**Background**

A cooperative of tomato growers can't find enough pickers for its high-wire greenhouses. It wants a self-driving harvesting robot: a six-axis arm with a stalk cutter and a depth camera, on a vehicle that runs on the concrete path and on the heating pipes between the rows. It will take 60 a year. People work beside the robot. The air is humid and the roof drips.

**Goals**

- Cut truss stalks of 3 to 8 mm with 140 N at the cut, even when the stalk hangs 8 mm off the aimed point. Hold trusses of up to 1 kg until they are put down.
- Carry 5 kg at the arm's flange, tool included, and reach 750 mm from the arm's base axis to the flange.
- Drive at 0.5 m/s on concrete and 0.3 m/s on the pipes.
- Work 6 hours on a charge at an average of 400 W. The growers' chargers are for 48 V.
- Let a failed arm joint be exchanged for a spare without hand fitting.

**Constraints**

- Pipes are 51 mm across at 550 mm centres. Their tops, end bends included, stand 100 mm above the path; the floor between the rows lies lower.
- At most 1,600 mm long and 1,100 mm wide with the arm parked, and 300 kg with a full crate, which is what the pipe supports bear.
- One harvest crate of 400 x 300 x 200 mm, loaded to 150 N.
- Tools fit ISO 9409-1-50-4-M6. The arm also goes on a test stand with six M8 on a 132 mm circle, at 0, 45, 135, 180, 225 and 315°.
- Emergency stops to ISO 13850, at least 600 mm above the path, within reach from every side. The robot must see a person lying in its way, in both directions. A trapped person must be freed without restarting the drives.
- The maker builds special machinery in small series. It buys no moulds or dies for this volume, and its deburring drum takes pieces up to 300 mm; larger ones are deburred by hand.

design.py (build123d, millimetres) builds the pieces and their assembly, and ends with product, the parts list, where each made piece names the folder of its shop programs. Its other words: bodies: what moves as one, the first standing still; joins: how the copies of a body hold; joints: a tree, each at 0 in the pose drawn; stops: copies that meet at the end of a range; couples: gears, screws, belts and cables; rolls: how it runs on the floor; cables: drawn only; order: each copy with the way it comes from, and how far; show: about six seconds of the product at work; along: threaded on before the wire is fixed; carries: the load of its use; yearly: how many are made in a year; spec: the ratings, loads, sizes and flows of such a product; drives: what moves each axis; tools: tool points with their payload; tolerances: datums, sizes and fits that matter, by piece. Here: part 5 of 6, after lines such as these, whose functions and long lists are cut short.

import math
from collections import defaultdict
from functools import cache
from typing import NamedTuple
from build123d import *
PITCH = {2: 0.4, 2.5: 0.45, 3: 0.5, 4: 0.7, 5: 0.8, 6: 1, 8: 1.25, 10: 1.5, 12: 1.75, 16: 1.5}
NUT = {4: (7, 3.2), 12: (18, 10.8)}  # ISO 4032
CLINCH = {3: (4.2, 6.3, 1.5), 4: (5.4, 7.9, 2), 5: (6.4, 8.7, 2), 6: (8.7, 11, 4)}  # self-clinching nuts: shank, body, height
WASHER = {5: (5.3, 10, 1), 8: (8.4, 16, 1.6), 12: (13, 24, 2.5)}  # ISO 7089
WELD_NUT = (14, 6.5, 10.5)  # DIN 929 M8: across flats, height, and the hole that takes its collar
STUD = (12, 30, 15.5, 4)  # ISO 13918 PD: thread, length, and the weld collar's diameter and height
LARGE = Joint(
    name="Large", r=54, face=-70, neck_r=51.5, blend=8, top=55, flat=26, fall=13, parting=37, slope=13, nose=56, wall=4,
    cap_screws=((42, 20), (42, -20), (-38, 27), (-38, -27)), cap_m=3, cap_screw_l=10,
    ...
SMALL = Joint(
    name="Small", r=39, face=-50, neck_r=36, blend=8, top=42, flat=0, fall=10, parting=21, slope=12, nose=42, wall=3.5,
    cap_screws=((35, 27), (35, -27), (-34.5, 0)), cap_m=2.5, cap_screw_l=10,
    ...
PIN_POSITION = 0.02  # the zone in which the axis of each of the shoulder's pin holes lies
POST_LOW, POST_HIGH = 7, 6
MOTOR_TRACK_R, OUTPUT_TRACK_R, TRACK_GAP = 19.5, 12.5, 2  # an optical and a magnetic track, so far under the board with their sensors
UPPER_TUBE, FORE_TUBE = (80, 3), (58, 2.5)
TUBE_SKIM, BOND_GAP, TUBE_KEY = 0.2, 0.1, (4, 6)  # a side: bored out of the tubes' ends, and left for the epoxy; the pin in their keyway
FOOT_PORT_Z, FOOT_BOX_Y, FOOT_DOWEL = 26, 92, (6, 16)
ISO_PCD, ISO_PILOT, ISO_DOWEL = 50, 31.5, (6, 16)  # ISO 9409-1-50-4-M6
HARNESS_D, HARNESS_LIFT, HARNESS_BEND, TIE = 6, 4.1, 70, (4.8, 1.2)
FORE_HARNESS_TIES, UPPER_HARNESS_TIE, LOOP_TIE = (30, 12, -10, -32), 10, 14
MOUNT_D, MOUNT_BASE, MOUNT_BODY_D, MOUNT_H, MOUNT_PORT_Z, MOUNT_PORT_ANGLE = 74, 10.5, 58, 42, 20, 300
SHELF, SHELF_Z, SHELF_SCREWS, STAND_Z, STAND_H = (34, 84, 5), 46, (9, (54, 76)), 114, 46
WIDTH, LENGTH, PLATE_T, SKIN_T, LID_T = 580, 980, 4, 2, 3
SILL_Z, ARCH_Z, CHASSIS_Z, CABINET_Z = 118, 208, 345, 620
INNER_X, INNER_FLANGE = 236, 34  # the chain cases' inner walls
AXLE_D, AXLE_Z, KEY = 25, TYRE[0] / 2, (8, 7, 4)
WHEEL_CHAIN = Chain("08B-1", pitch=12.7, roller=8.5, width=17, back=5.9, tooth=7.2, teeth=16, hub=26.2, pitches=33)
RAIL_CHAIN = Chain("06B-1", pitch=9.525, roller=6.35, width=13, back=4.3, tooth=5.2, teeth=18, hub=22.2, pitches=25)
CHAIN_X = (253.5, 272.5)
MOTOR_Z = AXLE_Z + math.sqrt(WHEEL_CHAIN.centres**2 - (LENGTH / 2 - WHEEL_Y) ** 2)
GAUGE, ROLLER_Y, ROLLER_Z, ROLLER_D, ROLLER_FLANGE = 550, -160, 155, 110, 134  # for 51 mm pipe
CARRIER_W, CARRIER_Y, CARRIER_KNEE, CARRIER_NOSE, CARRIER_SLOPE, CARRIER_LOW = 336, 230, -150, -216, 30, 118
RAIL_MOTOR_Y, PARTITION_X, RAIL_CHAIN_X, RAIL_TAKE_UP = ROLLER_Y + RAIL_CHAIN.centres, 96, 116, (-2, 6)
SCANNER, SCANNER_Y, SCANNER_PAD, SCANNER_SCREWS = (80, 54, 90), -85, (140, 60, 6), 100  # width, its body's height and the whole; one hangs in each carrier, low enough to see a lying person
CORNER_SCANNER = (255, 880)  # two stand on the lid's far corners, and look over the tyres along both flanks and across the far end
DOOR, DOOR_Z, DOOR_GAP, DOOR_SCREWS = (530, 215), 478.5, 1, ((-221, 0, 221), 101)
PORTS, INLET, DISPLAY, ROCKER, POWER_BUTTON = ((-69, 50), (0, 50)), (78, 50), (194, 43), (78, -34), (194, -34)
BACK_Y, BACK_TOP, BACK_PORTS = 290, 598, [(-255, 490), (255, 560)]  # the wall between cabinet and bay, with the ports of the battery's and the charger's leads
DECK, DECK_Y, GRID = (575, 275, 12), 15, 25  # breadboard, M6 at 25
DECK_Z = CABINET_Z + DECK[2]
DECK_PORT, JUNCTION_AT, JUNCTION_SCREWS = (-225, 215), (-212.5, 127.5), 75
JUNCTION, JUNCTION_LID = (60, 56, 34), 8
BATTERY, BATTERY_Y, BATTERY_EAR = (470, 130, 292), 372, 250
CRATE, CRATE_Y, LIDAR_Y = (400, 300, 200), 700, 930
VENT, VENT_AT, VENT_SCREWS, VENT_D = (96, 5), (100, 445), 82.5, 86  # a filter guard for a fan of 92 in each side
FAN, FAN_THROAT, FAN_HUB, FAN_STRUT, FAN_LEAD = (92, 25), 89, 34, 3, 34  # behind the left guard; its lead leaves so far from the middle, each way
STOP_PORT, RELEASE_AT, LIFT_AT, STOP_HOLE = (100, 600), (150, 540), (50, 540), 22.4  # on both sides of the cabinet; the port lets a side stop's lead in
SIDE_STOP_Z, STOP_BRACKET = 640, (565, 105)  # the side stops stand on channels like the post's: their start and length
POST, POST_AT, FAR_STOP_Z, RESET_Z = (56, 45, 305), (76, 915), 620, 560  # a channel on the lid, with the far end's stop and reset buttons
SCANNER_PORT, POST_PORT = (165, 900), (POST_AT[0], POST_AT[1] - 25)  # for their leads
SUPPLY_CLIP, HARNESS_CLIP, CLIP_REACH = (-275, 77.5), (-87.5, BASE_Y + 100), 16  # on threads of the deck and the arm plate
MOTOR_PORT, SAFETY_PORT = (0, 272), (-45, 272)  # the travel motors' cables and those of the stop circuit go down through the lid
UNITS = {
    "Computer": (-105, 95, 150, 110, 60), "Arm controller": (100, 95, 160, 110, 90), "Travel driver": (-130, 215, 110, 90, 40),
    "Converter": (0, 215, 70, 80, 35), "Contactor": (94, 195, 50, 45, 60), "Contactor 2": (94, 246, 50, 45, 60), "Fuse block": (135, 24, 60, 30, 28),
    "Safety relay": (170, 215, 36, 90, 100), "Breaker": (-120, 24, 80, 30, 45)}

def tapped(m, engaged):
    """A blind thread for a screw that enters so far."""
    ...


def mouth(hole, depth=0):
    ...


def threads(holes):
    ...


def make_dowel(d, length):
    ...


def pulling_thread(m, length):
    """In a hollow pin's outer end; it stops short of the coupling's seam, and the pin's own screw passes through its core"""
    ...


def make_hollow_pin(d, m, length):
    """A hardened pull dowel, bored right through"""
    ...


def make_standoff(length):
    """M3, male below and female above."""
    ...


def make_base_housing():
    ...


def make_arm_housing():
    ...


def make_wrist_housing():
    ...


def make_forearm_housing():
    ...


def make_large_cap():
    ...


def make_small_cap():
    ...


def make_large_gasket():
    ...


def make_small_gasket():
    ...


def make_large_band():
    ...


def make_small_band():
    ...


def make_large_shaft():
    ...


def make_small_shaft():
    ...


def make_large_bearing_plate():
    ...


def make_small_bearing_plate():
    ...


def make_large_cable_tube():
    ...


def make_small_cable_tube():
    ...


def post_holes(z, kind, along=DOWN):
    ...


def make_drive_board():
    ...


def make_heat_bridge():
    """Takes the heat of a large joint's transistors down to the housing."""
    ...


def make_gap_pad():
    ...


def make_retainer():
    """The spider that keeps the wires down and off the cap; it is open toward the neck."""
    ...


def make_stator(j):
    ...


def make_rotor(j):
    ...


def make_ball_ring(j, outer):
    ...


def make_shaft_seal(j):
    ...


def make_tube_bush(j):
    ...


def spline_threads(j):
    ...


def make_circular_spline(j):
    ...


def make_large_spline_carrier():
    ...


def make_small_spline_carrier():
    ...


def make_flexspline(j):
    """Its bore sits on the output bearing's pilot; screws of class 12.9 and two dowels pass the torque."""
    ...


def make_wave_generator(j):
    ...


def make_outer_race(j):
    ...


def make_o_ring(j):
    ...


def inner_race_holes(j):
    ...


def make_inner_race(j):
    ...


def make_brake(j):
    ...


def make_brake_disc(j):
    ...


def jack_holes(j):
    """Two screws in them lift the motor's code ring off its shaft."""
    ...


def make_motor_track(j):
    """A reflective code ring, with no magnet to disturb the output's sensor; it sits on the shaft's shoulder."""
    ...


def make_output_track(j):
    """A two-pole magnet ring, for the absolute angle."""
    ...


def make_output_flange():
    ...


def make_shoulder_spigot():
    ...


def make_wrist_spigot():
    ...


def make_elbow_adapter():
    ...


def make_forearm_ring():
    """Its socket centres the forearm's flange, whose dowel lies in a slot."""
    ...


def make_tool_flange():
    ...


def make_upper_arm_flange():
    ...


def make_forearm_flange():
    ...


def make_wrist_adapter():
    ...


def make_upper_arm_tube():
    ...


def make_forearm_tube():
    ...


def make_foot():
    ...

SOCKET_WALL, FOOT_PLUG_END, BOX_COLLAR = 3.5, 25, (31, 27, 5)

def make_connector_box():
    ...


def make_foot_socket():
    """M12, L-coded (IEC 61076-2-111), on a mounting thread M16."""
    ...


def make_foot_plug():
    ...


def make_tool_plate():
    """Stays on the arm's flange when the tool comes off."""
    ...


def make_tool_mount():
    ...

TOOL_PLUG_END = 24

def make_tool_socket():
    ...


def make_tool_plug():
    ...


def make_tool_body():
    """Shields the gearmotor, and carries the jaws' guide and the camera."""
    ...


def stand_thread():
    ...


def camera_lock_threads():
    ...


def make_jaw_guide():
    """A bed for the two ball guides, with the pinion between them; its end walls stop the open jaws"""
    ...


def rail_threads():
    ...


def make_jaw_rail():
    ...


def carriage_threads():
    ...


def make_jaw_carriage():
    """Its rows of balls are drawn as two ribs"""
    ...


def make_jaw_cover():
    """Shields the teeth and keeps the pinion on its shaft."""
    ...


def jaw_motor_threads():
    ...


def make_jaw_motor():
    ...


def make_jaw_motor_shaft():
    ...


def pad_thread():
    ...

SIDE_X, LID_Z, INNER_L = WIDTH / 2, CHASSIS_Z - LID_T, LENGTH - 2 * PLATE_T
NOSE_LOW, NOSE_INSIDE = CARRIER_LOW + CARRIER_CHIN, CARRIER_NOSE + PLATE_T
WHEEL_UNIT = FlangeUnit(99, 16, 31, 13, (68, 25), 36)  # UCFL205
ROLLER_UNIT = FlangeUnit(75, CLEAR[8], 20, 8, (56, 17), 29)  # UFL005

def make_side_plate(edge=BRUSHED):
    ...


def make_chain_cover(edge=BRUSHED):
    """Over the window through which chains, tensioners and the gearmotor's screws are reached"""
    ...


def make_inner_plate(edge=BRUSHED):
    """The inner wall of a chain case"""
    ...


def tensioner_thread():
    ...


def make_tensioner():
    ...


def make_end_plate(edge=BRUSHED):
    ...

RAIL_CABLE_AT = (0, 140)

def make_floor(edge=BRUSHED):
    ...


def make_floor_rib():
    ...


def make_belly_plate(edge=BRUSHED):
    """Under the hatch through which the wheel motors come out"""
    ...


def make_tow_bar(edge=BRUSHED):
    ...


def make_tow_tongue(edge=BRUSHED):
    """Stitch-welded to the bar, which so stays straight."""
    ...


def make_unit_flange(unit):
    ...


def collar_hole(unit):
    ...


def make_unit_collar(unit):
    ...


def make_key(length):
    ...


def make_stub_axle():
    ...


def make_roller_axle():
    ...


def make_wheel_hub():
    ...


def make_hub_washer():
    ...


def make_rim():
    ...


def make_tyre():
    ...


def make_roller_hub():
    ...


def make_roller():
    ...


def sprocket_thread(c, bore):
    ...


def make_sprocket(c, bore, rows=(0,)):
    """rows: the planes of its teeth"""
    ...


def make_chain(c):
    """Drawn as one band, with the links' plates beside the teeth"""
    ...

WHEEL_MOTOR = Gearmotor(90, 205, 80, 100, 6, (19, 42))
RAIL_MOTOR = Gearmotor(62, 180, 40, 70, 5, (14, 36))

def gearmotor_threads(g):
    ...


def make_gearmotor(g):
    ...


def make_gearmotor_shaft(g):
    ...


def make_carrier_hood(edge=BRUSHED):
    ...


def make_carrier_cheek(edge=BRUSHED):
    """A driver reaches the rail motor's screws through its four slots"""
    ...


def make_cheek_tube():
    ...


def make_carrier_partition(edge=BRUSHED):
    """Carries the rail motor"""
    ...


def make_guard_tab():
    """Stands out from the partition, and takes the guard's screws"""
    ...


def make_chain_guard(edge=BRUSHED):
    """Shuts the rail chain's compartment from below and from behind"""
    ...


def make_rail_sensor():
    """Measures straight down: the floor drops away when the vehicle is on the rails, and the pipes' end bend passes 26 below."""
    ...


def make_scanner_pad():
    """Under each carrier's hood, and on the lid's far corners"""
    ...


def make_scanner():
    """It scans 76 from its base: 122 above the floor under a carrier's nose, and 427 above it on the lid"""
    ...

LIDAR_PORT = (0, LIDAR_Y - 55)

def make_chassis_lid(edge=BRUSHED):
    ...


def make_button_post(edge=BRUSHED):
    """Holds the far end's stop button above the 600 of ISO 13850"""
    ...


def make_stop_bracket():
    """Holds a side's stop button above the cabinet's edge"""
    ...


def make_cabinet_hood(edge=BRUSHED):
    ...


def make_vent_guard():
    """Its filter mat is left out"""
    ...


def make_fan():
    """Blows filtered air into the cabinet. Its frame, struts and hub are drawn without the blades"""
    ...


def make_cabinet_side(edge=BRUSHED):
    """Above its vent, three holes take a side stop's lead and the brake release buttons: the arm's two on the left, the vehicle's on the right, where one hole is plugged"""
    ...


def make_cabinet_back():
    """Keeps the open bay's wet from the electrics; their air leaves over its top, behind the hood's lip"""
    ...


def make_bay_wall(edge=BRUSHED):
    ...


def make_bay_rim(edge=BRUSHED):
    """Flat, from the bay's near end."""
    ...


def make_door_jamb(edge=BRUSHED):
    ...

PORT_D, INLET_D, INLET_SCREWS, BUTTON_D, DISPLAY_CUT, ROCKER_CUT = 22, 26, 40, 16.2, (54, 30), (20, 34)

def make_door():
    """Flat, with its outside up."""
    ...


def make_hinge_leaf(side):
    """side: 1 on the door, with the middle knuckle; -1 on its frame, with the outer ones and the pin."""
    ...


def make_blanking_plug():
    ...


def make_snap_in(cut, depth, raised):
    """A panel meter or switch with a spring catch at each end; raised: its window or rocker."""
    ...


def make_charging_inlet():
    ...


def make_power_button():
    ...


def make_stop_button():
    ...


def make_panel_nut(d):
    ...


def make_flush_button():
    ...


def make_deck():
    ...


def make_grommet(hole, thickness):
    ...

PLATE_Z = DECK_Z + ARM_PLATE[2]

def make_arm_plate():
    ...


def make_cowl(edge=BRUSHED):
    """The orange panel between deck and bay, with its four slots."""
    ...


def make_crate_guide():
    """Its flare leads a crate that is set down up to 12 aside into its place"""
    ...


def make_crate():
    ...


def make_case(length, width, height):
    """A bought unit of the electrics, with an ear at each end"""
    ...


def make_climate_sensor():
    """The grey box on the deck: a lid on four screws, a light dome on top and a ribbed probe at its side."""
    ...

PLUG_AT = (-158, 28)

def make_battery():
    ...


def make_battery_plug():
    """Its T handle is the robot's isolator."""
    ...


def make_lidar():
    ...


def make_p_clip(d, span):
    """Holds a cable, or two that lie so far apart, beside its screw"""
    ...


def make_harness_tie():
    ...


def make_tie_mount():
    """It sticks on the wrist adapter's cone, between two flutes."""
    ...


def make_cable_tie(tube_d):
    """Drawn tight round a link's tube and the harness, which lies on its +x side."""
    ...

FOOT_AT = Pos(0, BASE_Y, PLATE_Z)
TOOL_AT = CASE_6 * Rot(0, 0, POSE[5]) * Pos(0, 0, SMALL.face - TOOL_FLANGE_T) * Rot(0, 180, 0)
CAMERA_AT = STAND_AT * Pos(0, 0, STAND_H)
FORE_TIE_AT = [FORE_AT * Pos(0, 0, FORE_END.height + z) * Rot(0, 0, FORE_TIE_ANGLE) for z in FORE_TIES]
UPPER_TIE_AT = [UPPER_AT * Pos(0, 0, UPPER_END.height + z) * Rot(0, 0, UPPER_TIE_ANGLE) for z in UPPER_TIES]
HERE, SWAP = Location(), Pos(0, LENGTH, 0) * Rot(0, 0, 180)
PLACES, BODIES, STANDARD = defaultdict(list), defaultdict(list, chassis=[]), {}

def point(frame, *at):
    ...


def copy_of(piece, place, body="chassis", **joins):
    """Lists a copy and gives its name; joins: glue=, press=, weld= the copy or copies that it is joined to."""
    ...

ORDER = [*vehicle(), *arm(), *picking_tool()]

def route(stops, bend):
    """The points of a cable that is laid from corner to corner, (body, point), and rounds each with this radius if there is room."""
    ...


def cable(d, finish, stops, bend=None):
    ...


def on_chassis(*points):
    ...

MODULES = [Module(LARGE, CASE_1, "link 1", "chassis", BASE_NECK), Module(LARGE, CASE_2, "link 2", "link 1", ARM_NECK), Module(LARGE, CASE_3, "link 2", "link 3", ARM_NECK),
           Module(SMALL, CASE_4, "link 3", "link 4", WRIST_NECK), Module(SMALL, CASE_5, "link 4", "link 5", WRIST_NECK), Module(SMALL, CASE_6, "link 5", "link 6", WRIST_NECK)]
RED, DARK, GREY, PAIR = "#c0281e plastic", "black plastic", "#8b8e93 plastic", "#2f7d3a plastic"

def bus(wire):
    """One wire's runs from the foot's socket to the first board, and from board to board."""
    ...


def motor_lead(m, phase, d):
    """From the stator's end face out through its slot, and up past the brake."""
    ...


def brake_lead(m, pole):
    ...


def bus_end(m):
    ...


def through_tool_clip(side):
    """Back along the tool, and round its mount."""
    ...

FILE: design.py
def harness(aside):
    """From the wrist's loop up the forearm, over the elbow, down the upper arm and across the deck, where a loose loop lets the base turn."""
    def free(body, *points):
        return [(body, (x, y + aside, z)) for x, y, z in points]

    def strapped(body, at, tube, *along):
        return [(body, point(at, tube[0] / 2 + HARNESS_LIFT, aside, z)) for z in along]

    return [
        *free("link 6", (-392, -188, 925), (-408, -197, 850)), *free("link 5", (-372, -202, 775)), *free("link 4", (-298, -196, 728), (-215, -182, 785), (-180, -146, 880)),
        *strapped("link 4", FORE_TIE_AT[2], FORE_TUBE, 20), *strapped("link 4", FORE_TIE_AT[1], FORE_TUBE, *FORE_HARNESS_TIES), *strapped("link 4", FORE_TIE_AT[0], FORE_TUBE, 0),
        *free("link 3", (-96, -60, 1140), (-58, -28, 1205), (-88, 8, 1250), (-112, 48, 1185)), *free("link 2", (-150, 66, 1105)),
        *strapped("link 2", UPPER_TIE_AT[1], UPPER_TUBE, 6, -10), *free("link 2", (-142, 95, 965)), *strapped("link 2", UPPER_TIE_AT[0], UPPER_TUBE, 30, UPPER_HARNESS_TIE, -8),
        *free("link 1", (-70, 150, 858), (0, 196, 838), (40, 205, 740)), *free("chassis", (60, 196, PLATE_Z + 14), (190, 70, PLATE_Z + 8), (275, 150, PLATE_Z), (210, HARNESS_CLIP[1] + CLIP_REACH, PLATE_Z + 4), (-190, HARNESS_CLIP[1] + CLIP_REACH, PLATE_Z + 4)),
        *free("chassis", (DECK_PORT[0] + 25, DECK_PORT[1] - 3, DECK_Z + 45), (DECK_PORT[0] + 3, DECK_PORT[1] - 3, DECK_Z + 30), (DECK_PORT[0] + 3, DECK_PORT[1] - 3, CABINET_Z - 90))]


def terminal(unit, dx=0, dy=0, rise=40):
    """Down onto a unit of the electrics."""
    x, y, *_, height = UNITS[unit]
    return on_chassis((x + dx, y + dy, CHASSIS_Z + height + rise), (x + dx, y + dy, CHASSIS_Z + height))


def between(d, finish, start, end, rise):
    """A lead that arches from one unit to another; start, end: (unit, dx, dy)."""
    (_, a), (_, b) = terminal(*start)[1], terminal(*end)[1]
    return cable(d, finish, on_chassis(a, (*a[:2], CHASSIS_Z + rise), (*b[:2], CHASSIS_Z + rise), b))


def from_door(at, depth, *onward):
    """From a fitting's back, in a loop that lets the door fold down."""
    x, z = at[0], DOOR_Z + at[1]
    return [("door", (x, depth, z)), ("door", (x, depth + 28, z)), *on_chassis((x, depth + 28, CABINET_Z - 30), (x - 15, 190, CABINET_Z - 30), (x - 30, 190, 545), (x - 30, 90, 505), *onward)]


def door_lead(at, depth, unit, dx, dy):
    end = terminal(unit, dx, dy)[1][1]
    return cable(4, GREY, from_door(at, depth, (*end[:2], 480), end))


def below_deck(aside, *points):
    """From the travel driver down through the lid, and on from there."""
    x, y = MOTOR_PORT[0] + aside[0], MOTOR_PORT[1] + aside[1]
    start = terminal("Travel driver", 30 + 2 * aside[0], 20 + 3 * aside[1])[1][1]
    return on_chassis(start, (*start[:2], CHASSIS_Z + 85), (x, y, CHASSIS_Z + 85), (x, y, CHASSIS_Z - 45), *points)


def stop_lead(aside, *points):
    """From the safety relay down through the lid, and on from there."""
    (x, y), start = SAFETY_PORT, terminal("Safety relay", 2 * aside[0], 36 + aside[1])[1][1]
    high = CHASSIS_Z + 135 + 1.5 * aside[0]
    return on_chassis(start, (*start[:2], high), (x + aside[0], y + aside[1], high), (x + aside[0], y + aside[1], CHASSIS_Z - 22 + aside[1]), *points)


def to_far_port(aside, x, y, *points):
    """Under the lid to a grommet at the far end, and up through it."""
    lane, z = SAFETY_PORT[0] + aside[0], CHASSIS_Z - 22 + aside[1]
    return stop_lead(aside, (lane, y - 150, z), (x, y - 50, CHASSIS_Z - 50), (x, y, CHASSIS_Z - 50), *points)


def to_post(aside, across, *points):
    """Up inside the post to a button's contact block; points: (across, z)."""
    x, y = POST_PORT
    return to_far_port(aside, x + across, y, *[(x + dx, y, z) for dx, z in points])


def to_corner_scanner(aside, side):
    x, y, z = side * SCANNER_PORT[0], SCANNER_PORT[1], CHASSIS_Z + 30
    return to_far_port(aside, x, y, (x, y, z), (side * (CORNER_SCANNER[0] - SCANNER[0] / 2), y, z))


def side_lead(side, at, dy, high, end):
    """From the back of a button in the cabinet's side down to a unit."""
    x, y, z = side * (SIDE_X - 40), at[0] + dy, at[1]
    return on_chassis((x, y, z), (x - side * 30, y, z), (x - side * 45, y, CHASSIS_Z + high)) + terminal(*end, high - UNITS[end[0]][4])


def from_bracket(side):
    """From a side stop's contact block down inside its bracket to its port"""
    x = side * (SIDE_X + POST[1] - 25)
    return on_chassis((x, STOP_PORT[0], SIDE_STOP_Z - 10.5), (x, *STOP_PORT))


def fan_lead(aside):
    x, y, z = SKIN_T + FAN[1] - SIDE_X, VENT_AT[0] - FAN_LEAD + aside, VENT_AT[1] + FAN_LEAD
    return on_chassis((x, y, z), (x + 30, y, z)) + terminal("Breaker", -30, aside - 6, 60)


def to_carrier(frame, aside, low, *points):
    x, y = RAIL_CABLE_AT[0] + aside[0], RAIL_CABLE_AT[1] + aside[1]
    return [point(frame, *p) for p in [(x, y, ARCH_Z + 50), (x, y, low), *points]]


def to_low_scanner(frame):
    z = ARCH_Z - PLATE_T - SCANNER_PAD[2] - 5
    return to_carrier(frame, (0, -6), z, (0, SCANNER_Y + SCANNER[0] / 2, z))


def to_far_scanner(aside):
    """Under the lid until it is past the wheel motors, then down into the far carrier."""
    return stop_lead(aside, (SAFETY_PORT[0] + aside[0], LENGTH / 2 + WHEEL_MOTOR.size, CHASSIS_Z - 22 + aside[1]), *to_low_scanner(SWAP))


def battery_lead(aside, unit, dx):
    x, y, z = PLUG_AT[0] - 19, BATTERY_Y + PLUG_AT[1] + aside, CHASSIS_Z + BATTERY[2] + 11
    port_x, port_z = BACK_PORTS[0][0], BACK_PORTS[0][1] + aside
    return on_chassis((x, y, z), (-215, y, z), (-270, y + 25, z + 45), (-275, y - 15, z - 20), (port_x, 360 - aside, port_z), (port_x, 230, port_z), (UNITS[unit][0] + dx, UNITS[unit][1], port_z)) + terminal(unit, dx)[1:]


PORT_AT = TOOL_AT * Rot(0, 0, MOUNT_PORT_ANGLE) * Pos(0, 0, MOUNT_PORT_Z)
PLUG_R = MOUNT_BODY_D / 2 + TOOL_PLUG_END
SUPPLY_X = SUPPLY_CLIP[0] + CLIP_REACH
SENSOR_END = [(80, 130, ROLLER_Z + 20), (80, 115, ARCH_Z - 10), (80, ROLLER_Y + 10, ARCH_Z - 10), (80, CARRIER_NOSE + 16, ROLLER_Z + 5), (80, CARRIER_NOSE + 16, NOSE_LOW - 5),
              (80, CARRIER_NOSE - 6, NOSE_LOW - 5), (95, CARRIER_NOSE - 6, NOSE_LOW - 5)]
MOTOR_END_X = INNER_X - WHEEL_MOTOR.length + 35
# Rails. 48 V: battery, isolator plug, fuse block. Its 60 A fuse feeds two contactors in series, and behind them the arm controller and the travel driver (3 x 25 A peak), each with its precharge;
#        its 10 A fuse feeds the converter. The charging inlet goes to the battery's own protected port.
#        24 V, 10 A: converter, switched on by the power button. It feeds only the breaker, whose channels take 7.5 A at most together: 4 A computer; 2 A safety relay, contactor coils and scanners;
#        1 A lidar, cabinet fan, rail and climate sensors; 2 A tool, under its plug's 4 A; 4 A the arm's release; 2 A the vehicle's release. 5 V, 1 A: the computer's USB port.
# Arm: the controller gives 48 V behind a slow 15 A fuse, and holds the six drives together to 30 A for a second. Supply and CAN pair run through the foot's plug and the hollow shafts from board to board.
#      Supply and large motors have 14 AWG ETFE wire. Supply, motor, CAN and brake each have a keyed plug of another family; a lead's second plug is fitted once it is through its shaft.
#      Each board drives its motor (three leads, 8.5 A rms, 17 A peak) and chops 48 V to 24 V for its brake (two leads). Sensors on its underside read the motor's optical ring and the output's magnet ring.
# Tool: the harness takes 24 V, by way of the safety relay, and CAN to the tool's socket and the jaw motor's own driver, and USB to the camera; the CAN pair is looped on from the relay's terminals to the computer.
#       A clip on the camera's shelf takes the pull of both cables, and both plugs are screwed on.
# Travel: one hybrid cable to each gearmotor, for phases, brake and encoder.
# Stop: any of the three stop buttons, or a person in the field of any of the four scanners, opens the safety relay on two channels. It drops both contactors and the jaw motor's 24 V; all drives
#       lose their supply, and the brakes close. It watches the contactors' mirror contacts. After any stop it stays open until the reset button has been pressed and all four fields have then been
#       clear for 3 s. The fields ring the vehicle; on the rails, those along the flanks end at the crop.
# Release: while its button is held, a channel of the breaker goes past the contactors: the one that both left buttons share (4 A) to the arm's bus, where six brakes and boards take 2 A, and the right one (2 A) to the
#          three travel brakes, which take 1 A. On 24 V the boards only short their motors and open the brakes that the arm controller names over CAN:
#          the base's for the left button behind the stop, so that the arm swings aside and stays up, and the other five for the one before it, so that it can be lifted. If nobody bears it then, it sinks slowly.
# The rocker is for a work light, which isn't fitted: it goes to an input of the computer
# The grey and green leads hold several cores, with their returns; the rail sensors' leads go by way of the travel driver's inputs.
CABLES = [
    *[cable(d, finish, stops) for wire, (d, finish) in enumerate(((2.4, RED), (2.4, DARK), (1.6, PAIR))) for stops in bus(wire)],
    *[cable(d, finish, motor_lead(m, phase, d)) for m in MODULES for d in [2.4 if m.j is LARGE else 1.6] for phase, finish in enumerate((RED, DARK, "white plastic"))],
    *[cable(1, finish, brake_lead(m, pole)) for m in MODULES for finish, pole in ((RED, -0.5), (DARK, 0.5))],
    cable(0.8, PAIR, bus_end(MODULES[-1])),
    cable(4, GREY, [("link 6", point(PORT_AT, *p)) for p in ((0, 0, 34), (0, 0, 0), (MOUNT_BODY_D / 2 - 8, 0, 0))]),
    cable(HARNESS_D, "black rubber", [("link 6", point(PORT_AT, r, 0, 0)) for r in (PLUG_R, PLUG_R + 22)] + [("link 6", point(TOOL_AT, *p)) for p in ((62, -58, 70), (84, -4, 100))]
          + through_tool_clip(1) + harness(-2.8) + terminal("Safety relay", 0, 15, 70), HARNESS_BEND),
    cable(HARNESS_D, "black rubber", [("link 6", point(CAMERA_AT, *p)) for p in ((-65, 0, 12.5), (-92, 0, 12.5), (-76, 28, -22), (-10, 31, -20))]
          + through_tool_clip(-1) + harness(2.8) + terminal("Computer", -50, 30), HARNESS_BEND),
    cable(8, "black rubber", on_chassis(point(FOOT_AT, 0, -FOOT_BOX_Y - FOOT_PLUG_END, FOOT_PORT_Z), (0, -65, PLATE_Z + FOOT_PORT_Z), (-60, -95, 590), (-200, -50, 610), (SUPPLY_X, -20, DECK_Z + 5), (SUPPLY_X, 170, DECK_Z + 5),
                                         (DECK_PORT[0] - 5, DECK_PORT[1] - 25, DECK_Z + 60), (DECK_PORT[0] - 5, DECK_PORT[1], DECK_Z + 25), (DECK_PORT[0] - 5, DECK_PORT[1], 540), (60, 110, 540)) + terminal("Arm controller", -40, 15)[1:], 50),
    cable(4, "black rubber", on_chassis((JUNCTION_AT[0] + 12, JUNCTION_AT[1] + JUNCTION[1] / 2, DECK_Z + 18), (JUNCTION_AT[0] + 12, DECK_PORT[1] + 25, DECK_Z + 25), (DECK_PORT[0], DECK_PORT[1] + 7, DECK_Z + 30),
                                         (DECK_PORT[0], DECK_PORT[1] + 7, 560)) + terminal("Computer", -30, 45)),
    cable(9, "black rubber", battery_lead(-4.6, "Fuse block", -12)), cable(9, "black rubber", battery_lead(4.6, "Arm controller", -60)),
    cable(8, "black rubber", from_door(INLET, 25, (140, 60, 530), (BACK_PORTS[1][0], 230, BACK_PORTS[1][1]), (BACK_PORTS[1][0], 345, BACK_PORTS[1][1]), (275, 435, 705), (215, 405, 690), (205, 395, CHASSIS_Z + BATTERY[2]))),
    between(9, RED, ("Fuse block", 12, 0), ("Contactor", 12, -10), 125), between(9, RED, ("Contactor", -12, -10), ("Contactor 2", -12, 12), 92),
    between(7, RED, ("Contactor 2", 6, 12), ("Travel driver", 40, -30), 110), between(7, RED, ("Contactor 2", 6, -8), ("Arm controller", -20, 35), 118),
    between(7, DARK, ("Arm controller", -60, 35), ("Travel driver", 20, -30), 130), between(3, RED, ("Fuse block", 0, 8), ("Converter", 25, 30), 100), between(3, DARK, ("Arm controller", -70, 45), ("Converter", 25, -30), 105),
    between(5, GREY, ("Converter", -25, -30), ("Breaker", 33, 8), 98), between(5, GREY, ("Breaker", 10, 8), ("Computer", 55, 40), 88),
    between(5, GREY, ("Breaker", 22, 8), ("Safety relay", 0, 30), 150), between(3, GREY, ("Breaker", -2, 8), ("Travel driver", -25, -30), 92),
    *[cable(1.6, finish, fan_lead(aside)) for finish, aside in ((RED, -1.5), (DARK, 1.5))],
    between(4, GREY, ("Safety relay", -10, 0), ("Contactor", 20, 15), 118), between(4, GREY, ("Safety relay", -10, 8), ("Contactor 2", 20, -15), 118),
    between(5, PAIR, ("Computer", 55, 0), ("Arm controller", -60, -20), 112), between(5, PAIR, ("Computer", 0, 40), ("Travel driver", -10, -30), 82),
    between(4, PAIR, ("Safety relay", 0, -15), ("Computer", 55, 20), 140),
    *[cable(5, GREY, from_bracket(side) + side_lead(side, STOP_PORT, 0, high, ("Safety relay", dx, -30))[1:]) for side, high, dx in ((1, 170, 8), (-1, 215, -8))],
    cable(5, GREY, to_post((0, 0), -3, (-3, CHASSIS_Z + 40), (-19, CHASSIS_Z + 100), (-19, FAR_STOP_Z - 30), (-6, FAR_STOP_Z - 9))), cable(4, GREY, to_post((3, 5), 3, (3, RESET_Z - 10.5))),
    cable(5, GREY, stop_lead((-3, -5), *to_low_scanner(HERE))), cable(5, GREY, to_far_scanner((-2, 6))),
    cable(5, GREY, to_corner_scanner((-5.5, 1), -1)), cable(5, GREY, to_corner_scanner((5, -3), 1)),
    *[cable(3, RED, side_lead(side, RELEASE_AT, dy, high, end)) for side, dy, high, end in (
        (-1, -4, 110, ("Breaker", -30, 8)), (-1, 4, 122, ("Arm controller", -70, 10)), (1, -4, 160, ("Breaker", -16, 8)), (1, 4, 165, ("Travel driver", -40, -20)))],
    *[cable(3, RED, side_lead(-1, LIFT_AT, dy, high, end)) for dy, high, end in ((-4, 150, ("Breaker", -37, 8)), (4, 185, ("Arm controller", -76, -40)))],
    door_lead(DISPLAY, 25, "Arm controller", 60, 30), door_lead(POWER_BUTTON, 28, "Converter", 0, -25), door_lead(ROCKER, 25, "Computer", 55, -30),
    *[cable(7, "black rubber", below_deck((side * 5, 2.5), (side * MOTOR_END_X, LENGTH / 2 - 90, MOTOR_Z), (side * MOTOR_END_X, LENGTH / 2 - WHEEL_MOTOR.size / 2 + 4, MOTOR_Z))) for side in (-1, 1)],
    cable(6, "black rubber", below_deck((0, -5), *to_carrier(HERE, (-4, 2), ROLLER_Z + 8, (-30, RAIL_MOTOR_Y + 50, ROLLER_Z), (-30, RAIL_MOTOR_Y + RAIL_MOTOR.size / 2 - 4, ROLLER_Z)))),
    cable(3, "black rubber", below_deck((-6, -4.5), *to_carrier(HERE, (4, 2), ROLLER_Z + 8, *SENSOR_END))),
    cable(3, "black rubber", below_deck((6, -4.5), (0, LENGTH / 2, 300), *to_carrier(SWAP, (4, 2), ROLLER_Z + 8, *SENSOR_END))),
    cable(4, "black rubber", terminal("Computer", 30, 40)[::-1] + on_chassis((0, MOTOR_PORT[1] + 7, 445), (0, MOTOR_PORT[1] + 7, 320), (0, LIDAR_PORT[1], 320), (0, LIDAR_PORT[1], CHASSIS_Z + 16), (0, LIDAR_Y - 36, CHASSIS_Z + 16)))]


def harness_ties():
    """Small ties that keep the two cables together between the straps. The wrist's loop hangs free between the first two."""
    middle = route(harness(0), HARNESS_BEND)
    places = [(body, Location(Plane(at, x_dir=Vector(0, 1, 0).cross(Vector(heading)), z_dir=heading)) * Pos(0, 0, along))
              for k, along in ((0, LOOP_TIE), (10, 0), (21, 0)) for body, at, heading in [middle[k]]]
    places += [("link 4", FORE_TIE_AT[1] * Pos(FORE_TUBE[0] / 2 + HARNESS_LIFT, 0, z)) for z in FORE_HARNESS_TIES]
    places += [("link 2", UPPER_TIE_AT[0] * Pos(UPPER_TUBE[0] / 2 + HARNESS_LIFT, 0, UPPER_HARNESS_TIE))]
    return {"put": [copy_of("Harness tie", at, body) for body, at in places], "in_place": "tied"}


ORDER.append(harness_ties())
ARM_AXES = ("base", "shoulder", "elbow", "forearm roll", "wrist", "flange")


def reach(*angles):
    return dict(zip(ARM_AXES, angles))


SHOW = [
    {"move": {**reach(-51, 18, 18, 94, -82, -33), "right motor": -120, "left motor": 120}, "seconds": 1.5},
    {"move": reach(-49, 3, 38, 93, -88, -93), "seconds": 0.7},
    {"move": {"jaw drive": 111}, "seconds": 0.7},
    {"move": reach(-92, 21, 39, 109, -120, -111), "seconds": 0.9},
    {"move": reach(-140, 0, 10, 25, -116, -20), "seconds": 1},
    {"move": {"jaw drive": 0}, "seconds": 0.7},
    {"move": reach(-51, 18, 18, 94, -82, -33), "seconds": 1.2}]


# ================================================================ pieces
BLUE, SILVER, YELLOW, BLACK, BRIGHT = "#1747a6 paint", "#c4c6ca paint", "#f2b705 paint", "#17181a paint", "aluminium"
WHITE_PLASTIC, BLACK_PLASTIC = "#e6e6e2 plastic", "#17181a plastic"
ALLOY, CAST_ALLOY, PLATE, SHEET, BAR = "aluminium 6061-T6", "aluminium A356", "mild steel S235", "steel DC01", "steel C45"


def made(material, finish, *names, **more):
    return {name: {"folder": name.lower().replace(" ", "_"), "material": material, "finish": finish, **more} for name in names}


def bought(what, finish, material, grams, holes=(), studs=(), **more):
    """studs: male threads, as (diameter, pitch, from z, to z)."""
    listed = threads(holes) + [{"male": True, "d": d, "pitch": pitch, "from": (0, 0, z0), "to": (0, 0, z1)} for d, pitch, z0, z1 in studs]
    return {"bought": what, "finish": finish, "material": material, "grams": grams, **({"threads": listed} if listed else {}), **more}


def nut(what, material, grams, d, pitch, z0, z1, studs=(), holes=()):
    piece = bought(what, material, material, grams, holes, studs)
    return {**piece, "threads": [*piece.get("threads", []), {"male": False, "d": d, "pitch": pitch, "from": (0, 0, z1), "to": (0, 0, z0)}]}


def sprocket(kind, c, bore, grams):
    return bought(f"{kind} {c.name}, {c.teeth} teeth, bore {bore} with keyway", "blackened steel", "steel", grams, sprocket_thread(c, bore))


def joint_pieces(j, watts, gear, brake, number, grams):
    gear, race, brake = f"strain wave gear set, {gear}, 100:1", f"sealed crossed roller bearing {j.bearing_d} x {j.bearing_w} with mounting holes", f"power-off brake 24 V {brake} N m"
    motor = f"frameless servo motor {j.stator[0]} mm, 48 V {watts} W"
    parts = {
        "stator": (motor, "copper", "steel"), "rotor": (motor, "blackened steel", "steel"),
        "circular spline": (gear, "steel", "steel"), "flexspline": (gear, "steel", "steel"), "wave generator": (gear, "steel", "steel"),
        "outer race": (race, "steel", "steel"), "inner race": (race, "steel", "steel"), "brake": (brake, "zinc steel", "steel"), "brake disc": (brake, "blackened steel", "steel"),
        "motor encoder ring": (f"reflective optical code ring {2 * MOTOR_TRACK_R + 4:g} mm with index, on a hub of {j.shaft_bore + 2}", "aluminium", "aluminium"),
        "output encoder ring": (f"two-pole magnetic encoder ring {2 * OUTPUT_TRACK_R + 4:g} mm, bore {j.tube_d}", "blackened steel", "steel"),
        "shaft seal": (f"rotary shaft seal {j.ball[0]} x {j.seal[0]} x {j.seal[1]}", "black rubber", "rubber NBR"),
        "tube bush": (f"steel-backed PTFE bush {j.tube_d} x {j.shaft_bore} x 6", "steel", "steel")}
    holes = {"circular spline": spline_threads(j), "inner race": inner_race_holes(j), "brake": post_holes(j.brake_z, tapped(3, 5)), "motor encoder ring": jack_holes(j)}
    return {
        **{f"{j.name} {part}": bought(*words, mass, holes.get(part, ())) for (part, words), mass in zip(parts.items(), grams)},
        **{f"{j.name} bearing {ring} ring": {"bought": f"BEARING {number}"} for ring in ("outer", "inner")},
        f"{j.name} O-ring": {"bought": f"ORING {j.bearing_d - 2.4:g}x1.5"},
        **made("PA12", SILVER, f"{j.name} cap"), **made("foam", "#8e9094 rubber", f"{j.name} gasket"), **made("alloy steel 42CrMo4", "steel", f"{j.name} motor shaft"),
        **made("aluminium 7075-T6", BRIGHT, f"{j.name} bearing plate", f"{j.name} spline carrier"), **made("stainless steel 304", "stainless steel", f"{j.name} cable tube")}


WHEEL_GEARMOTOR, RAIL_GEARMOTOR = "planetary servo gearmotor 48 V 400 W, 80:1, with brake and encoder", "planetary servo gearmotor 48 V 200 W, 40:1, with brake and encoder"
JAW_GEARMOTOR, WHEEL, PACK = "planetary gear motor 28 mm, 24 V 12 W, 189:1, with encoder and driver", "pneumatic turf wheel 13 x 6.50-6", "LiFePO4 battery 48 V 60 Ah with protection board, thermistor, isolator plug and two handles"
DEPTH_CAMERA, BALL_GUIDE = "stereo depth camera 5 V 3.5 W with a screw-locked USB-C lead", "stainless ball guide MGN9C, two carriages of 2.5 kN static, sealed and greased, on a rail of 75 that is tapped from below"
PIECES = {
    **made(PLATE, YELLOW, "Floor", "Floor rib", "Inner plate", "Side plate", "End plate", "Chassis lid"),
    **made(SHEET, YELLOW, "Cabinet side", "Cabinet hood", "Cabinet back", "Door jamb", "Bay wall", "Crate guide", "Button post", "Stop bracket", "Door", "Chain cover", "Belly plate"), **made(SHEET, BLACK, "Chain guard"),
    **made(SHEET, "#f4d169 paint", "Bay rim"), **made(SHEET, "#ee7a14 paint", "Cowl"),

    **made(PLATE, BLACK, "Tow bar", "Tow tongue", "Carrier hood", "Carrier cheek", "Cheek tube", "Carrier partition", "Guard tab", "Scanner pad"), **made(PLATE, "#77797d paint", "Arm plate"),
    **made(BAR, "zinc steel", "Wheel hub", "Rail roller"), **made(BAR, "blackened steel", "Stub axle", "Roller axle", "Roller hub"),
    **made(ALLOY, "#1c1d20 anodised aluminium", "Deck", "Tool plate", "Tool mount", "Jaw guide"),
    **made(CAST_ALLOY, BLUE, "Base housing", "Arm housing", "Wrist housing", "Forearm housing"), **made(CAST_ALLOY, SILVER, "Foot"),
    **made(ALLOY, BRIGHT, "Output flange", "Shoulder spigot", "Elbow adapter", "Upper arm flange", "Upper arm tube", "Forearm ring", "Forearm flange", "Forearm tube",
           "Wrist adapter", "Wrist spigot", "Tool flange", "Camera shelf", "Heat bridge", "Anvil"),
    **made("PA12", SILVER, "Large band", "Small band", flexible=True), "Blue band": {"folder": "small_band", "material": "PA12", "finish": BLUE, "flexible": True},
    **made("PA12", SILVER, "Connector box"), **made("PA12", WHITE_PLASTIC, "Tool body"), **made(ALLOY, "#e6e6e2 paint", "Finger"),
    **made("FR4", "green", "Drive board"), **made("aluminium 5052-H32", BRIGHT, "Wire retainer"), **made("stainless steel 304", "stainless steel", "Jaw cover"),
    **made("stainless steel 420", "stainless steel", "Pinion", "Rack", "Blade"),
    **joint_pieces(LARGE, 500, "size 25", 2, 6805, (330, 120, 190, 70, 160, 350, 370, 230, 35, 9, 7, 3, 2.5)),
    **joint_pieces(SMALL, 150, "size 17, flat", 0.5, 6803, (120, 45, 50, 13, 45, 130, 150, 140, 28, 10, 8, 1, 1.6)),
    "Wheel motor": bought(WHEEL_GEARMOTOR, BLACK, "aluminium", 5200, gearmotor_threads(WHEEL_MOTOR)), "Wheel motor shaft": bought(WHEEL_GEARMOTOR, "steel", "steel", 150),
    "Rail motor": bought(RAIL_GEARMOTOR, BLACK, "aluminium", 2300, gearmotor_threads(RAIL_MOTOR)), "Rail motor shaft": bought(RAIL_GEARMOTOR, "steel", "steel", 70),
    "Double sprocket": sprocket("double sprocket", WHEEL_CHAIN, WHEEL_MOTOR.shaft[0], 420), "Wheel sprocket": sprocket("sprocket", WHEEL_CHAIN, AXLE_D, 260),
    "Rail sprocket": sprocket("sprocket", RAIL_CHAIN, AXLE_D, 160), "Rail motor sprocket": sprocket("sprocket", RAIL_CHAIN, RAIL_MOTOR.shaft[0], 140),
    **{piece: bought(f"roller chain {c.name}, {c.links} links, with a connecting link", "blackened steel", "steel", grams) for piece, c, grams in (("Wheel chain", WHEEL_CHAIN, 730), ("Rail chain", RAIL_CHAIN, 265))},
    "Wheel bearing flange": bought("flange bearing unit UCFL205", "#3c4a44 paint", "cast iron", 440), "Wheel bearing insert": bought("flange bearing unit UCFL205", "steel", "steel", 190, collar_hole(WHEEL_UNIT)),
    "Roller bearing flange": bought("flange bearing unit UFL005", "zinc", "zinc", 130), "Roller bearing insert": bought("flange bearing unit UFL005", "steel", "steel", 120, collar_hole(ROLLER_UNIT)),
    **{f"Key {length}": bought(f"parallel key DIN 6885 A 8 x 7 x {length}", "steel", "steel", 0.41 * length) for length in (20, 32, 40)},
    "Hub washer": bought("washer 10.5 x 35 x 4", "zinc steel", "steel", 27), "Rim": bought(WHEEL, "#b9bcc0 paint", "steel", 1700), "Tyre": bought(WHEEL, "black rubber", "rubber", 2300),
    "Rail sensor": bought("laser distance sensor 24 V, 20 to 600 mm", BLACK_PLASTIC, "PBT-GF30", 60),
    "Safety scanner": bought("safety laser scanner 24 V 4 W, 270 degrees, 5 m field, two safe outputs", BLACK_PLASTIC, "aluminium", 670), "Crate": bought("harvest crate 400 x 300 x 200", "#1f5fbf plastic", "PP", 1050),
    "Chain tensioner": bought("chain slider 30 x 40, PE-UHMW on a steel core with an M8 thread", BLACK_PLASTIC, "steel", 90, tensioner_thread()),
    **{f"{name} clip": bought(f"rubber-lined P-clip {size} for M6", "zinc steel", "steel", 7) for name, size in (("Supply", 8), ("Harness", 10))},
    **{f"Hinge {name} leaf": bought("torque hinge 40 x 42, 1.2 N m", BLACK, "zinc", 25) for name in ("frame", "door")}, "Blanking plug": bought("snap-in blanking plug 22", BLACK_PLASTIC, "PA6", 2),
    "Display": bought("snap-in battery meter 48 V", BLACK_PLASTIC, "ABS", 30), "Rocker switch": bought("snap-in rocker switch 60 V 10 A", "#c0281e plastic", "PA6", 14),
    "Charging inlet": bought("charging inlet 60 V 25 A", BLACK_PLASTIC, "PA6", 30), "Power button": bought("latching push button 16 mm, 60 V", "stainless steel", "stainless steel", 20, studs=[(16, 1, 0, -14)]),
    "Stop button": bought("sealed emergency stop button 22 mm, two break contacts", "#c0281e plastic", "PA6", 50, studs=[(22, 1, 0, -12)]),
    "Release button": bought("sealed sunk push button 22 mm, 24 V 6 A, one make contact", BLACK_PLASTIC, "PA6", 30, studs=[(22, 1, 0, -12)]),
    "Reset button": bought("sealed sunk push button 22 mm, 24 V, one make contact", "#1f5fbf plastic", "PA6", 25, studs=[(22, 1, 0, -12)]),
    "Socket nut": nut("lock nut M16 x 1.5", "brass", 4, 16, 1.5, 0, 4), "Button nut": nut("panel nut M16 x 1", "brass", 4, 16, 1, 0, 4), "Panel nut": nut("panel nut M22 x 1", "brass", 6, 22, 1, 0, 4),
    "Grommet": bought("grommet for a hole of 24", "black rubber", "rubber EPDM", 2), "Deck grommet": bought("grommet for a hole of 28", "black rubber", "rubber EPDM", 5),
    "Wall grommet": bought("grommet for a hole of 24 in 2 mm sheet", "black rubber", "rubber EPDM", 2),
    "Climate sensor": bought("light, temperature and humidity sensor 24 V", "#b9bcc0 plastic", "ABS", 90), "Lidar": bought("2D lidar 24 V 5 W", BLACK_PLASTIC, "PC", 280),
    "Battery": bought(PACK, YELLOW, "steel", 28000), "Battery plug": bought(PACK, BLACK_PLASTIC, "PA6", 120),
    "Computer": bought("fanless vision computer 24 V 60 W", "#2c2e33 paint", "aluminium", 1300),
    "Arm controller": bought("arm controller 48 V with a slow 15 A output fuse, precharge, brake chopper and two brake release inputs, for the base and for the other joints", "#8b8e93 paint", "aluminium", 1900),
    "Travel driver": bought("three-channel servo driver 48 V, 25 A peak a channel, with precharge, brake outputs and a brake release input", "#2c2e33 paint", "aluminium", 550),
    "Converter": bought("DC converter 48 V to 24 V, 240 W, current-limited, with a remote on input", BRIGHT, "aluminium", 350), "Contactor": bought("DC contactor 48 V 100 A, coil 24 V, with a mirror contact", BLACK_PLASTIC, "PA6", 300),
    "Fuse block": bought("covered fuse block with a 58 V 60 A fuse and a 58 V 10 A fuse", BLACK_PLASTIC, "PA6", 80), "Safety relay": bought("two-channel safety relay 24 V for three stop buttons and four scanners, with a restart interlock and contactor monitoring", "#f2d21b plastic", "PC", 260),
    "Breaker": bought("six-channel electronic circuit breaker 24 V, each channel set from 1 to 6 A", "#8b8e93 plastic", "PC", 110),
    "Foot socket": bought("sealed panel connector M12, L-coded, 4 pins and earth, 63 V 16 A, with leads", "nickel", "brass", 16, studs=[(16, PITCH[16], 0, -8), (12, 1, 3.5, 13)]),
    "Foot plug": {**nut("sealed cable connector M12, L-coded, 4 sockets and earth, 63 V 16 A", "PA6", 14, 12, 1, 13, 5.5), "finish": BLACK_PLASTIC},
    **{f"Nut M{m}": {"bought": f"ISO4032 M{m}"} for m in NUT}, "Insert M3": {"bought": "INSERT M3x5"}, "Insert M4": {"bought": "INSERT M4x8"},
    **{f"Clinch nut M{m}": {"bought": f"CLINCH M{m}"} for m in CLINCH}, **{f"Washer M{m}": {"bought": f"ISO7089 M{m}"} for m in WASHER},
    **{f"Cable bush {d}": bought(f"push-in cable bush for a hole of {d}", BLACK_PLASTIC, "TPE", 0.4) for d in (12, 16, 18)},
    "Weld nut M8": nut("weld nut DIN 929 M8", "steel", 6, 8, PITCH[8], -0.9, WELD_NUT[1]),
    "Weld stud M12": bought("weld stud ISO 13918 PD M12 x 30", "steel", "steel", 25, studs=[(12, PITCH[12], STUD[3], STUD[1])]),
    **{f"Dowel {d}x{length}": {"bought": f"ISO2338 {d}x{length}"} for d, length in (LARGE.dowel, SMALL.dowel, TUBE_KEY, FOOT_DOWEL, ISO_DOWEL)},
    **{f"Hollow pin {d}x{length}": bought(f"hardened pull dowel {d} x {length}, bored through, with an M{m} pulling thread", "steel", "steel", grams, pulling_thread(m, length))
       for (d, m, length), grams in ((LARGE.radial_pin, 4.5), (SMALL.radial_pin, 1.9))},
    "Gap pad": bought("self-adhesive thermal gap pad 17 x 12 x 2.5, 5 W/mK, insulating", "#8fa6c4 rubber", "rubber", 1.5),
    **{f"{name} standoff": nut(f"hexagon standoff M3 x {length}", "brass", 1, 3, PITCH[3], 1, length, [(3, PITCH[3], 0, -5)]) for name, length in (("Low", POST_LOW), ("High", POST_HIGH))},
    **{name: bought("cable tie 4.8 x 360", BLACK_PLASTIC, "PA6", 2, flexible=True) for name in ("Upper arm tie", "Forearm tie")},
    "Harness tie": bought("cable tie 2.5 x 100", "#c9e03a plastic", "PA6", 0.3, flexible=True), "Tie mount": bought("self-adhesive cable tie mount 20 x 10", BLACK_PLASTIC, "PA6", 1.3),
    "Vent guard": bought("filter guard for a 92 mm fan, with a splash-proof mat", BLACK_PLASTIC, "ABS", 35), "Cabinet fan": bought("sealed axial fan 92 x 25, 24 V 3 W, 85 m3/h, 50 Pa", BLACK_PLASTIC, "PBT-GF30", 100),
    "Jaw motor": bought(JAW_GEARMOTOR, "steel", "steel", 210, jaw_motor_threads()), "Jaw motor shaft": bought(JAW_GEARMOTOR, "steel", "steel", 6),
    "Jaw rail": bought(BALL_GUIDE, "stainless steel", "stainless steel", 28, rail_threads()), "Jaw carriage": bought(BALL_GUIDE, "stainless steel", "stainless steel", 16, carriage_threads()),
    "Tool socket": bought("sealed panel socket M8, 4 pins, 30 V 4 A, with leads", "nickel", "brass", 6, studs=[(8, PITCH[8], 0, -8), (8, 1, 3, 9)]),
    "Tool plug": {**nut("sealed cable plug M8, 4 pins, 30 V 4 A", "TPU", 8, 8, 1, 9, 3.5), "finish": BLACK_PLASTIC},
    "Pad": bought("ribbed pad of firm silicone sponge 34 x 14, 7 N a mm on a stalk, on a backing plate with an M4 bush", "#3a3b3f rubber", "foam", 10, pad_thread()),
    "Camera stand": bought("mini ball head with an M5 socket and a 1/4-20 stud", BLACK, "aluminium", 95, stand_thread(), [(6.35, 1.27, STAND_H, STAND_H + 5)]),
    "Camera": {**nut(DEPTH_CAMERA, "aluminium", 72, 6.35, 1.27, 7, 0, holes=camera_lock_threads()), "finish": "#d9dade paint"}, "Camera plug": bought(DEPTH_CAMERA, BLACK_PLASTIC, "PVC", 6),
    **STANDARD}


def pin_positions(holes):
    """The pins at the shoulder set the whole arm's tilt, so their holes are held to a close position."""
    return {"features": [{"at": point(mouth(h, h.depth / 2)), "d": h.d, "size": "H7", "position": PIN_POSITION} for h in holes]}


def copies(piece, shape):
    return [place * shape for place in PLACES[piece]]


if __name__ == "__main__":
    assembly = Compound(children=[
        *copies("Floor", make_floor()),  # Floor
        *copies("Floor rib", make_floor_rib()),  # Floor rib
        *copies("Belly plate", make_belly_plate()),  # Belly plate
        *copies("Chain cover", make_chain_cover()),  # Chain cover
        *copies("Chain tensioner", make_tensioner()),  # Chain tensioner
        *copies("Inner plate", make_inner_plate()),  # Inner plate
        *copies("Side plate", make_side_plate()),  # Side plate
        *copies("End plate", make_end_plate()),  # End plate
        *copies("Tow bar", make_tow_bar()),  # Tow bar
        *copies("Tow tongue", make_tow_tongue()),  # Tow tongue
        *copies("Wheel motor", make_gearmotor(WHEEL_MOTOR)),  # Wheel motor
        *copies("Wheel motor shaft", make_gearmotor_shaft(WHEEL_MOTOR)),  # Wheel motor shaft
        *copies("Double sprocket", make_sprocket(WHEEL_CHAIN, WHEEL_MOTOR.shaft[0], (0, CHAIN_X[1] - CHAIN_X[0]))),  # Double sprocket
        *copies("Wheel sprocket", make_sprocket(WHEEL_CHAIN, AXLE_D)),  # Wheel sprocket
        *copies("Wheel chain", make_chain(WHEEL_CHAIN)),  # Wheel chain
        *copies("Wheel bearing flange", make_unit_flange(WHEEL_UNIT)),  # Wheel bearing flange
        *copies("Wheel bearing insert", make_unit_collar(WHEEL_UNIT)),  # Wheel bearing insert
        *copies("Stub axle", make_stub_axle()),  # Stub axle
        *copies("Wheel hub", make_wheel_hub()),  # Wheel hub
        *copies("Hub washer", make_hub_washer()),  # Hub washer
        *copies("Rim", make_rim()),  # Rim
        *copies("Tyre", make_tyre()),  # Tyre
        *copies("Carrier hood", make_carrier_hood()),  # Carrier hood
        *copies("Carrier cheek", make_carrier_cheek()),  # Carrier cheek
        *copies("Cheek tube", make_cheek_tube()),  # Cheek tube
        *copies("Carrier partition", make_carrier_partition()),  # Carrier partition
        *copies("Guard tab", make_guard_tab()),  # Guard tab
        *copies("Chain guard", make_chain_guard()),  # Chain guard
        *copies("Roller bearing flange", make_unit_flange(ROLLER_UNIT)),  # Roller bearing flange
        *copies("Roller bearing insert", make_unit_collar(ROLLER_UNIT)),  # Roller bearing insert
        *copies("Roller axle", make_roller_axle()),  # Roller axle
        *copies("Roller hub", make_roller_hub()),  # Roller hub
        *copies("Rail roller", make_roller()),  # Rail roller
        *copies("Rail motor", make_gearmotor(RAIL_MOTOR)),  # Rail motor
        *copies("Rail motor shaft", make_gearmotor_shaft(RAIL_MOTOR)),  # Rail motor shaft
        *copies("Rail motor sprocket", make_sprocket(RAIL_CHAIN, RAIL_MOTOR.shaft[0])),  # Rail motor sprocket
        *copies("Rail sprocket", make_sprocket(RAIL_CHAIN, AXLE_D)),  # Rail sprocket
        *copies("Rail chain", make_chain(RAIL_CHAIN)),  # Rail chain
        *copies("Rail sensor", make_rail_sensor()),  # Rail sensor
        *copies("Scanner pad", make_scanner_pad()),  # Scanner pad
        *copies("Safety scanner", make_scanner()),  # Safety scanner
        *copies("Key 20", make_key(20)),  # Key 20
        *copies("Key 32", make_key(32)),  # Key 32
        *copies("Key 40", make_key(40)),  # Key 40
        *copies("Chassis lid", make_chassis_lid()),  # Chassis lid
        *copies("Cabinet side", make_cabinet_side()),  # Cabinet side
        *copies("Vent guard", make_vent_guard()),  # Vent guard
        *copies("Cabinet fan", make_fan()),  # Cabinet fan
        *copies("Cabinet hood", make_cabinet_hood()),  # Cabinet hood
        *copies("Cabinet back", make_cabinet_back()),  # Cabinet back
        *copies("Door jamb", make_door_jamb()),  # Door jamb
        *copies("Bay wall", make_bay_wall()),  # Bay wall
        *copies("Bay rim", make_bay_rim()),  # Bay rim
        *copies("Crate guide", make_crate_guide()),  # Crate guide
        *copies("Button post", make_button_post()),  # Button post
        *copies("Stop bracket", make_stop_bracket()),  # Stop bracket
        *copies("Crate", make_crate()),  # Crate
        *copies("Door", make_door()),  # Door
        *copies("Hinge frame leaf", make_hinge_leaf(-1)),  # Hinge frame leaf
        *copies("Hinge door leaf", make_hinge_leaf(1)),  # Hinge door leaf
        *copies("Blanking plug", make_blanking_plug()),  # Blanking plug
        *copies("Display", make_snap_in(DISPLAY_CUT, 25, -0.5)),  # Display
        *copies("Rocker switch", make_snap_in(ROCKER_CUT, 25, 4)),  # Rocker switch
        *copies("Charging inlet", make_charging_inlet()),  # Charging inlet
        *copies("Power button", make_power_button()),  # Power button
        *copies("Button nut", make_panel_nut(16)),  # Button nut
        *copies("Socket nut", make_panel_nut(16)),  # Socket nut
        *copies("Stop button", make_stop_button()),  # Stop button
        *copies("Release button", make_flush_button()),  # Release button
        *copies("Reset button", make_flush_button()),  # Reset button
        *copies("Panel nut", make_panel_nut(22)),  # Panel nut
        *copies("Grommet", make_grommet(24, LID_T)),  # Grommet
        *copies("Wall grommet", make_grommet(24, SKIN_T)),  # Wall grommet
        *copies("Deck grommet", make_grommet(28, DECK[2])),  # Deck grommet
        *copies("Deck", make_deck()),  # Deck
        *copies("Arm plate", make_arm_plate()),  # Arm plate
        *copies("Cowl", make_cowl()),  # Cowl
        *copies("Climate sensor", make_climate_sensor()),  # Climate sensor
        *copies("Battery", make_battery()),  # Battery
        *copies("Battery plug", make_battery_plug()),  # Battery plug
        *copies("Lidar", make_lidar()),  # Lidar
        *copies("Supply clip", make_p_clip(8, 0)),  # Supply clip
        *copies("Harness clip", make_p_clip(HARNESS_D, HARNESS_D)),  # Harness clip
        *copies("Computer", make_case(*UNITS["Computer"][2:])),  # Computer
        *copies("Arm controller", make_case(*UNITS["Arm controller"][2:])),  # Arm controller
        *copies("Travel driver", make_case(*UNITS["Travel driver"][2:])),  # Travel driver
        *copies("Converter", make_case(*UNITS["Converter"][2:])),  # Converter
        *copies("Contactor", make_case(*UNITS["Contactor"][2:])),  # Contactor
        *copies("Fuse block", make_case(*UNITS["Fuse block"][2:])),  # Fuse block
        *copies("Breaker", make_case(*UNITS["Breaker"][2:])),  # Breaker
        *copies("Safety relay", make_case(*UNITS["Safety relay"][2:])),  # Safety relay
        *copies("Foot", make_foot()),  # Foot
        *copies("Connector box", make_connector_box()),  # Connector box
        *copies("Foot socket", make_foot_socket()),  # Foot socket
        *copies("Foot plug", make_foot_plug()),  # Foot plug
        *copies("Base housing", make_base_housing()),  # Base housing
        *copies("Arm housing", make_arm_housing()),  # Arm housing
        *copies("Wrist housing", make_wrist_housing()),  # Wrist housing
        *copies("Forearm housing", make_forearm_housing()),  # Forearm housing
        *copies("Output flange", make_output_flange()),  # Output flange
        *copies("Shoulder spigot", make_shoulder_spigot()),  # Shoulder spigot
        *copies("Elbow adapter", make_elbow_adapter()),  # Elbow adapter
        *copies("Upper arm flange", make_upper_arm_flange()),  # Upper arm flange
        *copies("Upper arm tube", make_upper_arm_tube()),  # Upper arm tube
        *copies("Forearm ring", make_forearm_ring()),  # Forearm ring
        *copies("Forearm flange", make_forearm_flange()),  # Forearm flange
        *copies("Forearm tube", make_forearm_tube()),  # Forearm tube
        *copies("Wrist adapter", make_wrist_adapter()),  # Wrist adapter
        *copies("Wrist spigot", make_wrist_spigot()),  # Wrist spigot
        *copies("Tool flange", make_tool_flange()),  # Tool flange
        *copies("Large band", make_large_band()),  # Large band
        *copies("Small band", make_small_band()),  # Small band
        *copies("Blue band", make_small_band()),  # Blue band
        *copies("Large cap", make_large_cap()),  # Large cap
        *copies("Large gasket", make_large_gasket()),  # Large gasket
        *copies("Large motor shaft", make_large_shaft()),  # Large motor shaft
        *copies("Large bearing plate", make_large_bearing_plate()),  # Large bearing plate
        *copies("Large spline carrier", make_large_spline_carrier()),  # Large spline carrier
        *copies("Large cable tube", make_large_cable_tube()),  # Large cable tube
        *copies("Large stator", make_stator(LARGE)),  # Large stator
        *copies("Large rotor", make_rotor(LARGE)),  # Large rotor
        *copies("Large bearing outer ring", make_ball_ring(LARGE, True)),  # Large bearing outer ring
        *copies("Large bearing inner ring", make_ball_ring(LARGE, False)),  # Large bearing inner ring
        *copies("Large shaft seal", make_shaft_seal(LARGE)),  # Large shaft seal
        *copies("Large tube bush", make_tube_bush(LARGE)),  # Large tube bush
        *copies("Large circular spline", make_circular_spline(LARGE)),  # Large circular spline
        *copies("Large flexspline", make_flexspline(LARGE)),  # Large flexspline
        *copies("Large wave generator", make_wave_generator(LARGE)),  # Large wave generator
        *copies("Large outer race", make_outer_race(LARGE)),  # Large outer race
        *copies("Large inner race", make_inner_race(LARGE)),  # Large inner race
        *copies("Large O-ring", make_o_ring(LARGE)),  # Large O-ring
        *copies("Large brake", make_brake(LARGE)),  # Large brake
        *copies("Large brake disc", make_brake_disc(LARGE)),  # Large brake disc
        *copies("Large motor encoder ring", make_motor_track(LARGE)),  # Large motor encoder ring
        *copies("Large output encoder ring", make_output_track(LARGE)),  # Large output encoder ring
        *copies("Small cap", make_small_cap()),  # Small cap
        *copies("Small gasket", make_small_gasket()),  # Small gasket
        *copies("Small motor shaft", make_small_shaft()),  # Small motor shaft
        *copies("Small bearing plate", make_small_bearing_plate()),  # Small bearing plate
        *copies("Small spline carrier", make_small_spline_carrier()),  # Small spline carrier
        *copies("Small cable tube", make_small_cable_tube()),  # Small cable tube
        *copies("Small stator", make_stator(SMALL)),  # Small stator
        *copies("Small rotor", make_rotor(SMALL)),  # Small rotor
        *copies("Small bearing outer ring", make_ball_ring(SMALL, True)),  # Small bearing outer ring
        *copies("Small bearing inner ring", make_ball_ring(SMALL, False)),  # Small bearing inner ring
        *copies("Small shaft seal", make_shaft_seal(SMALL)),  # Small shaft seal
        *copies("Small tube bush", make_tube_bush(SMALL)),  # Small tube bush
        *copies("Small circular spline", make_circular_spline(SMALL)),  # Small circular spline
        *copies("Small flexspline", make_flexspline(SMALL)),  # Small flexspline
        *copies("Small wave generator", make_wave_generator(SMALL)),  # Small wave generator
        *copies("Small outer race", make_outer_race(SMALL)),  # Small outer race
        *copies("Small inner race", make_inner_race(SMALL)),  # Small inner race
        *copies("Small O-ring", make_o_ring(SMALL)),  # Small O-ring
        *copies("Small brake", make_brake(SMALL)),  # Small brake
        *copies("Small brake disc", make_brake_disc(SMALL)),  # Small brake disc
        *copies("Small motor encoder ring", make_motor_track(SMALL)),  # Small motor encoder ring
        *copies("Small output encoder ring", make_output_track(SMALL)),  # Small output encoder ring
        *copies("Drive board", make_drive_board()),  # Drive board
        *copies("Heat bridge", make_heat_bridge()),  # Heat bridge
        *copies("Gap pad", make_gap_pad()),  # Gap pad
        *copies("Wire retainer", make_retainer()),  # Wire retainer
        *copies("Low standoff", make_standoff(POST_LOW)),  # Low standoff
        *copies("High standoff", make_standoff(POST_HIGH)),  # High standoff
        *copies("Upper arm tie", make_cable_tie(UPPER_TUBE[0])),  # Upper arm tie
        *copies("Forearm tie", make_cable_tie(FORE_TUBE[0])),  # Forearm tie
        *copies("Harness tie", make_harness_tie()),  # Harness tie
        *copies("Tie mount", make_tie_mount()),  # Tie mount
        *copies("Dowel 3x8", make_dowel(*SMALL.dowel)),  # Dowel 3x8
        *copies("Dowel 4x6", make_dowel(*TUBE_KEY)),  # Dowel 4x6
        *copies("Dowel 4x8", make_dowel(*LARGE.dowel)),  # Dowel 4x8
        *copies("Dowel 6x16", make_dowel(*ISO_DOWEL)),  # Dowel 6x16
        *copies("Hollow pin 6x12", make_hollow_pin(*SMALL.radial_pin)),  # Hollow pin 6x12
        *copies("Hollow pin 8x16", make_hollow_pin(*LARGE.radial_pin)),  # Hollow pin 8x16
        *copies("Tool plate", make_tool_plate()),  # Tool plate
        *copies("Tool mount", make_tool_mount()),  # Tool mount
        *copies("Tool socket", make_tool_socket()),  # Tool socket
        *copies("Tool plug", make_tool_plug()),  # Tool plug
        *copies("Tool body", make_tool_body()),  # Tool body
        *copies("Jaw guide", make_jaw_guide()),  # Jaw guide
        *copies("Jaw rail", make_jaw_rail()),  # Jaw rail
        *copies("Jaw carriage", make_jaw_carriage()),  # Jaw carriage
        *copies("Jaw cover", make_jaw_cover()),  # Jaw cover
        *copies("Jaw motor", make_jaw_motor()),  # Jaw motor
        *copies("Jaw motor shaft", make_jaw_motor_shaft()),  # Jaw motor shaft
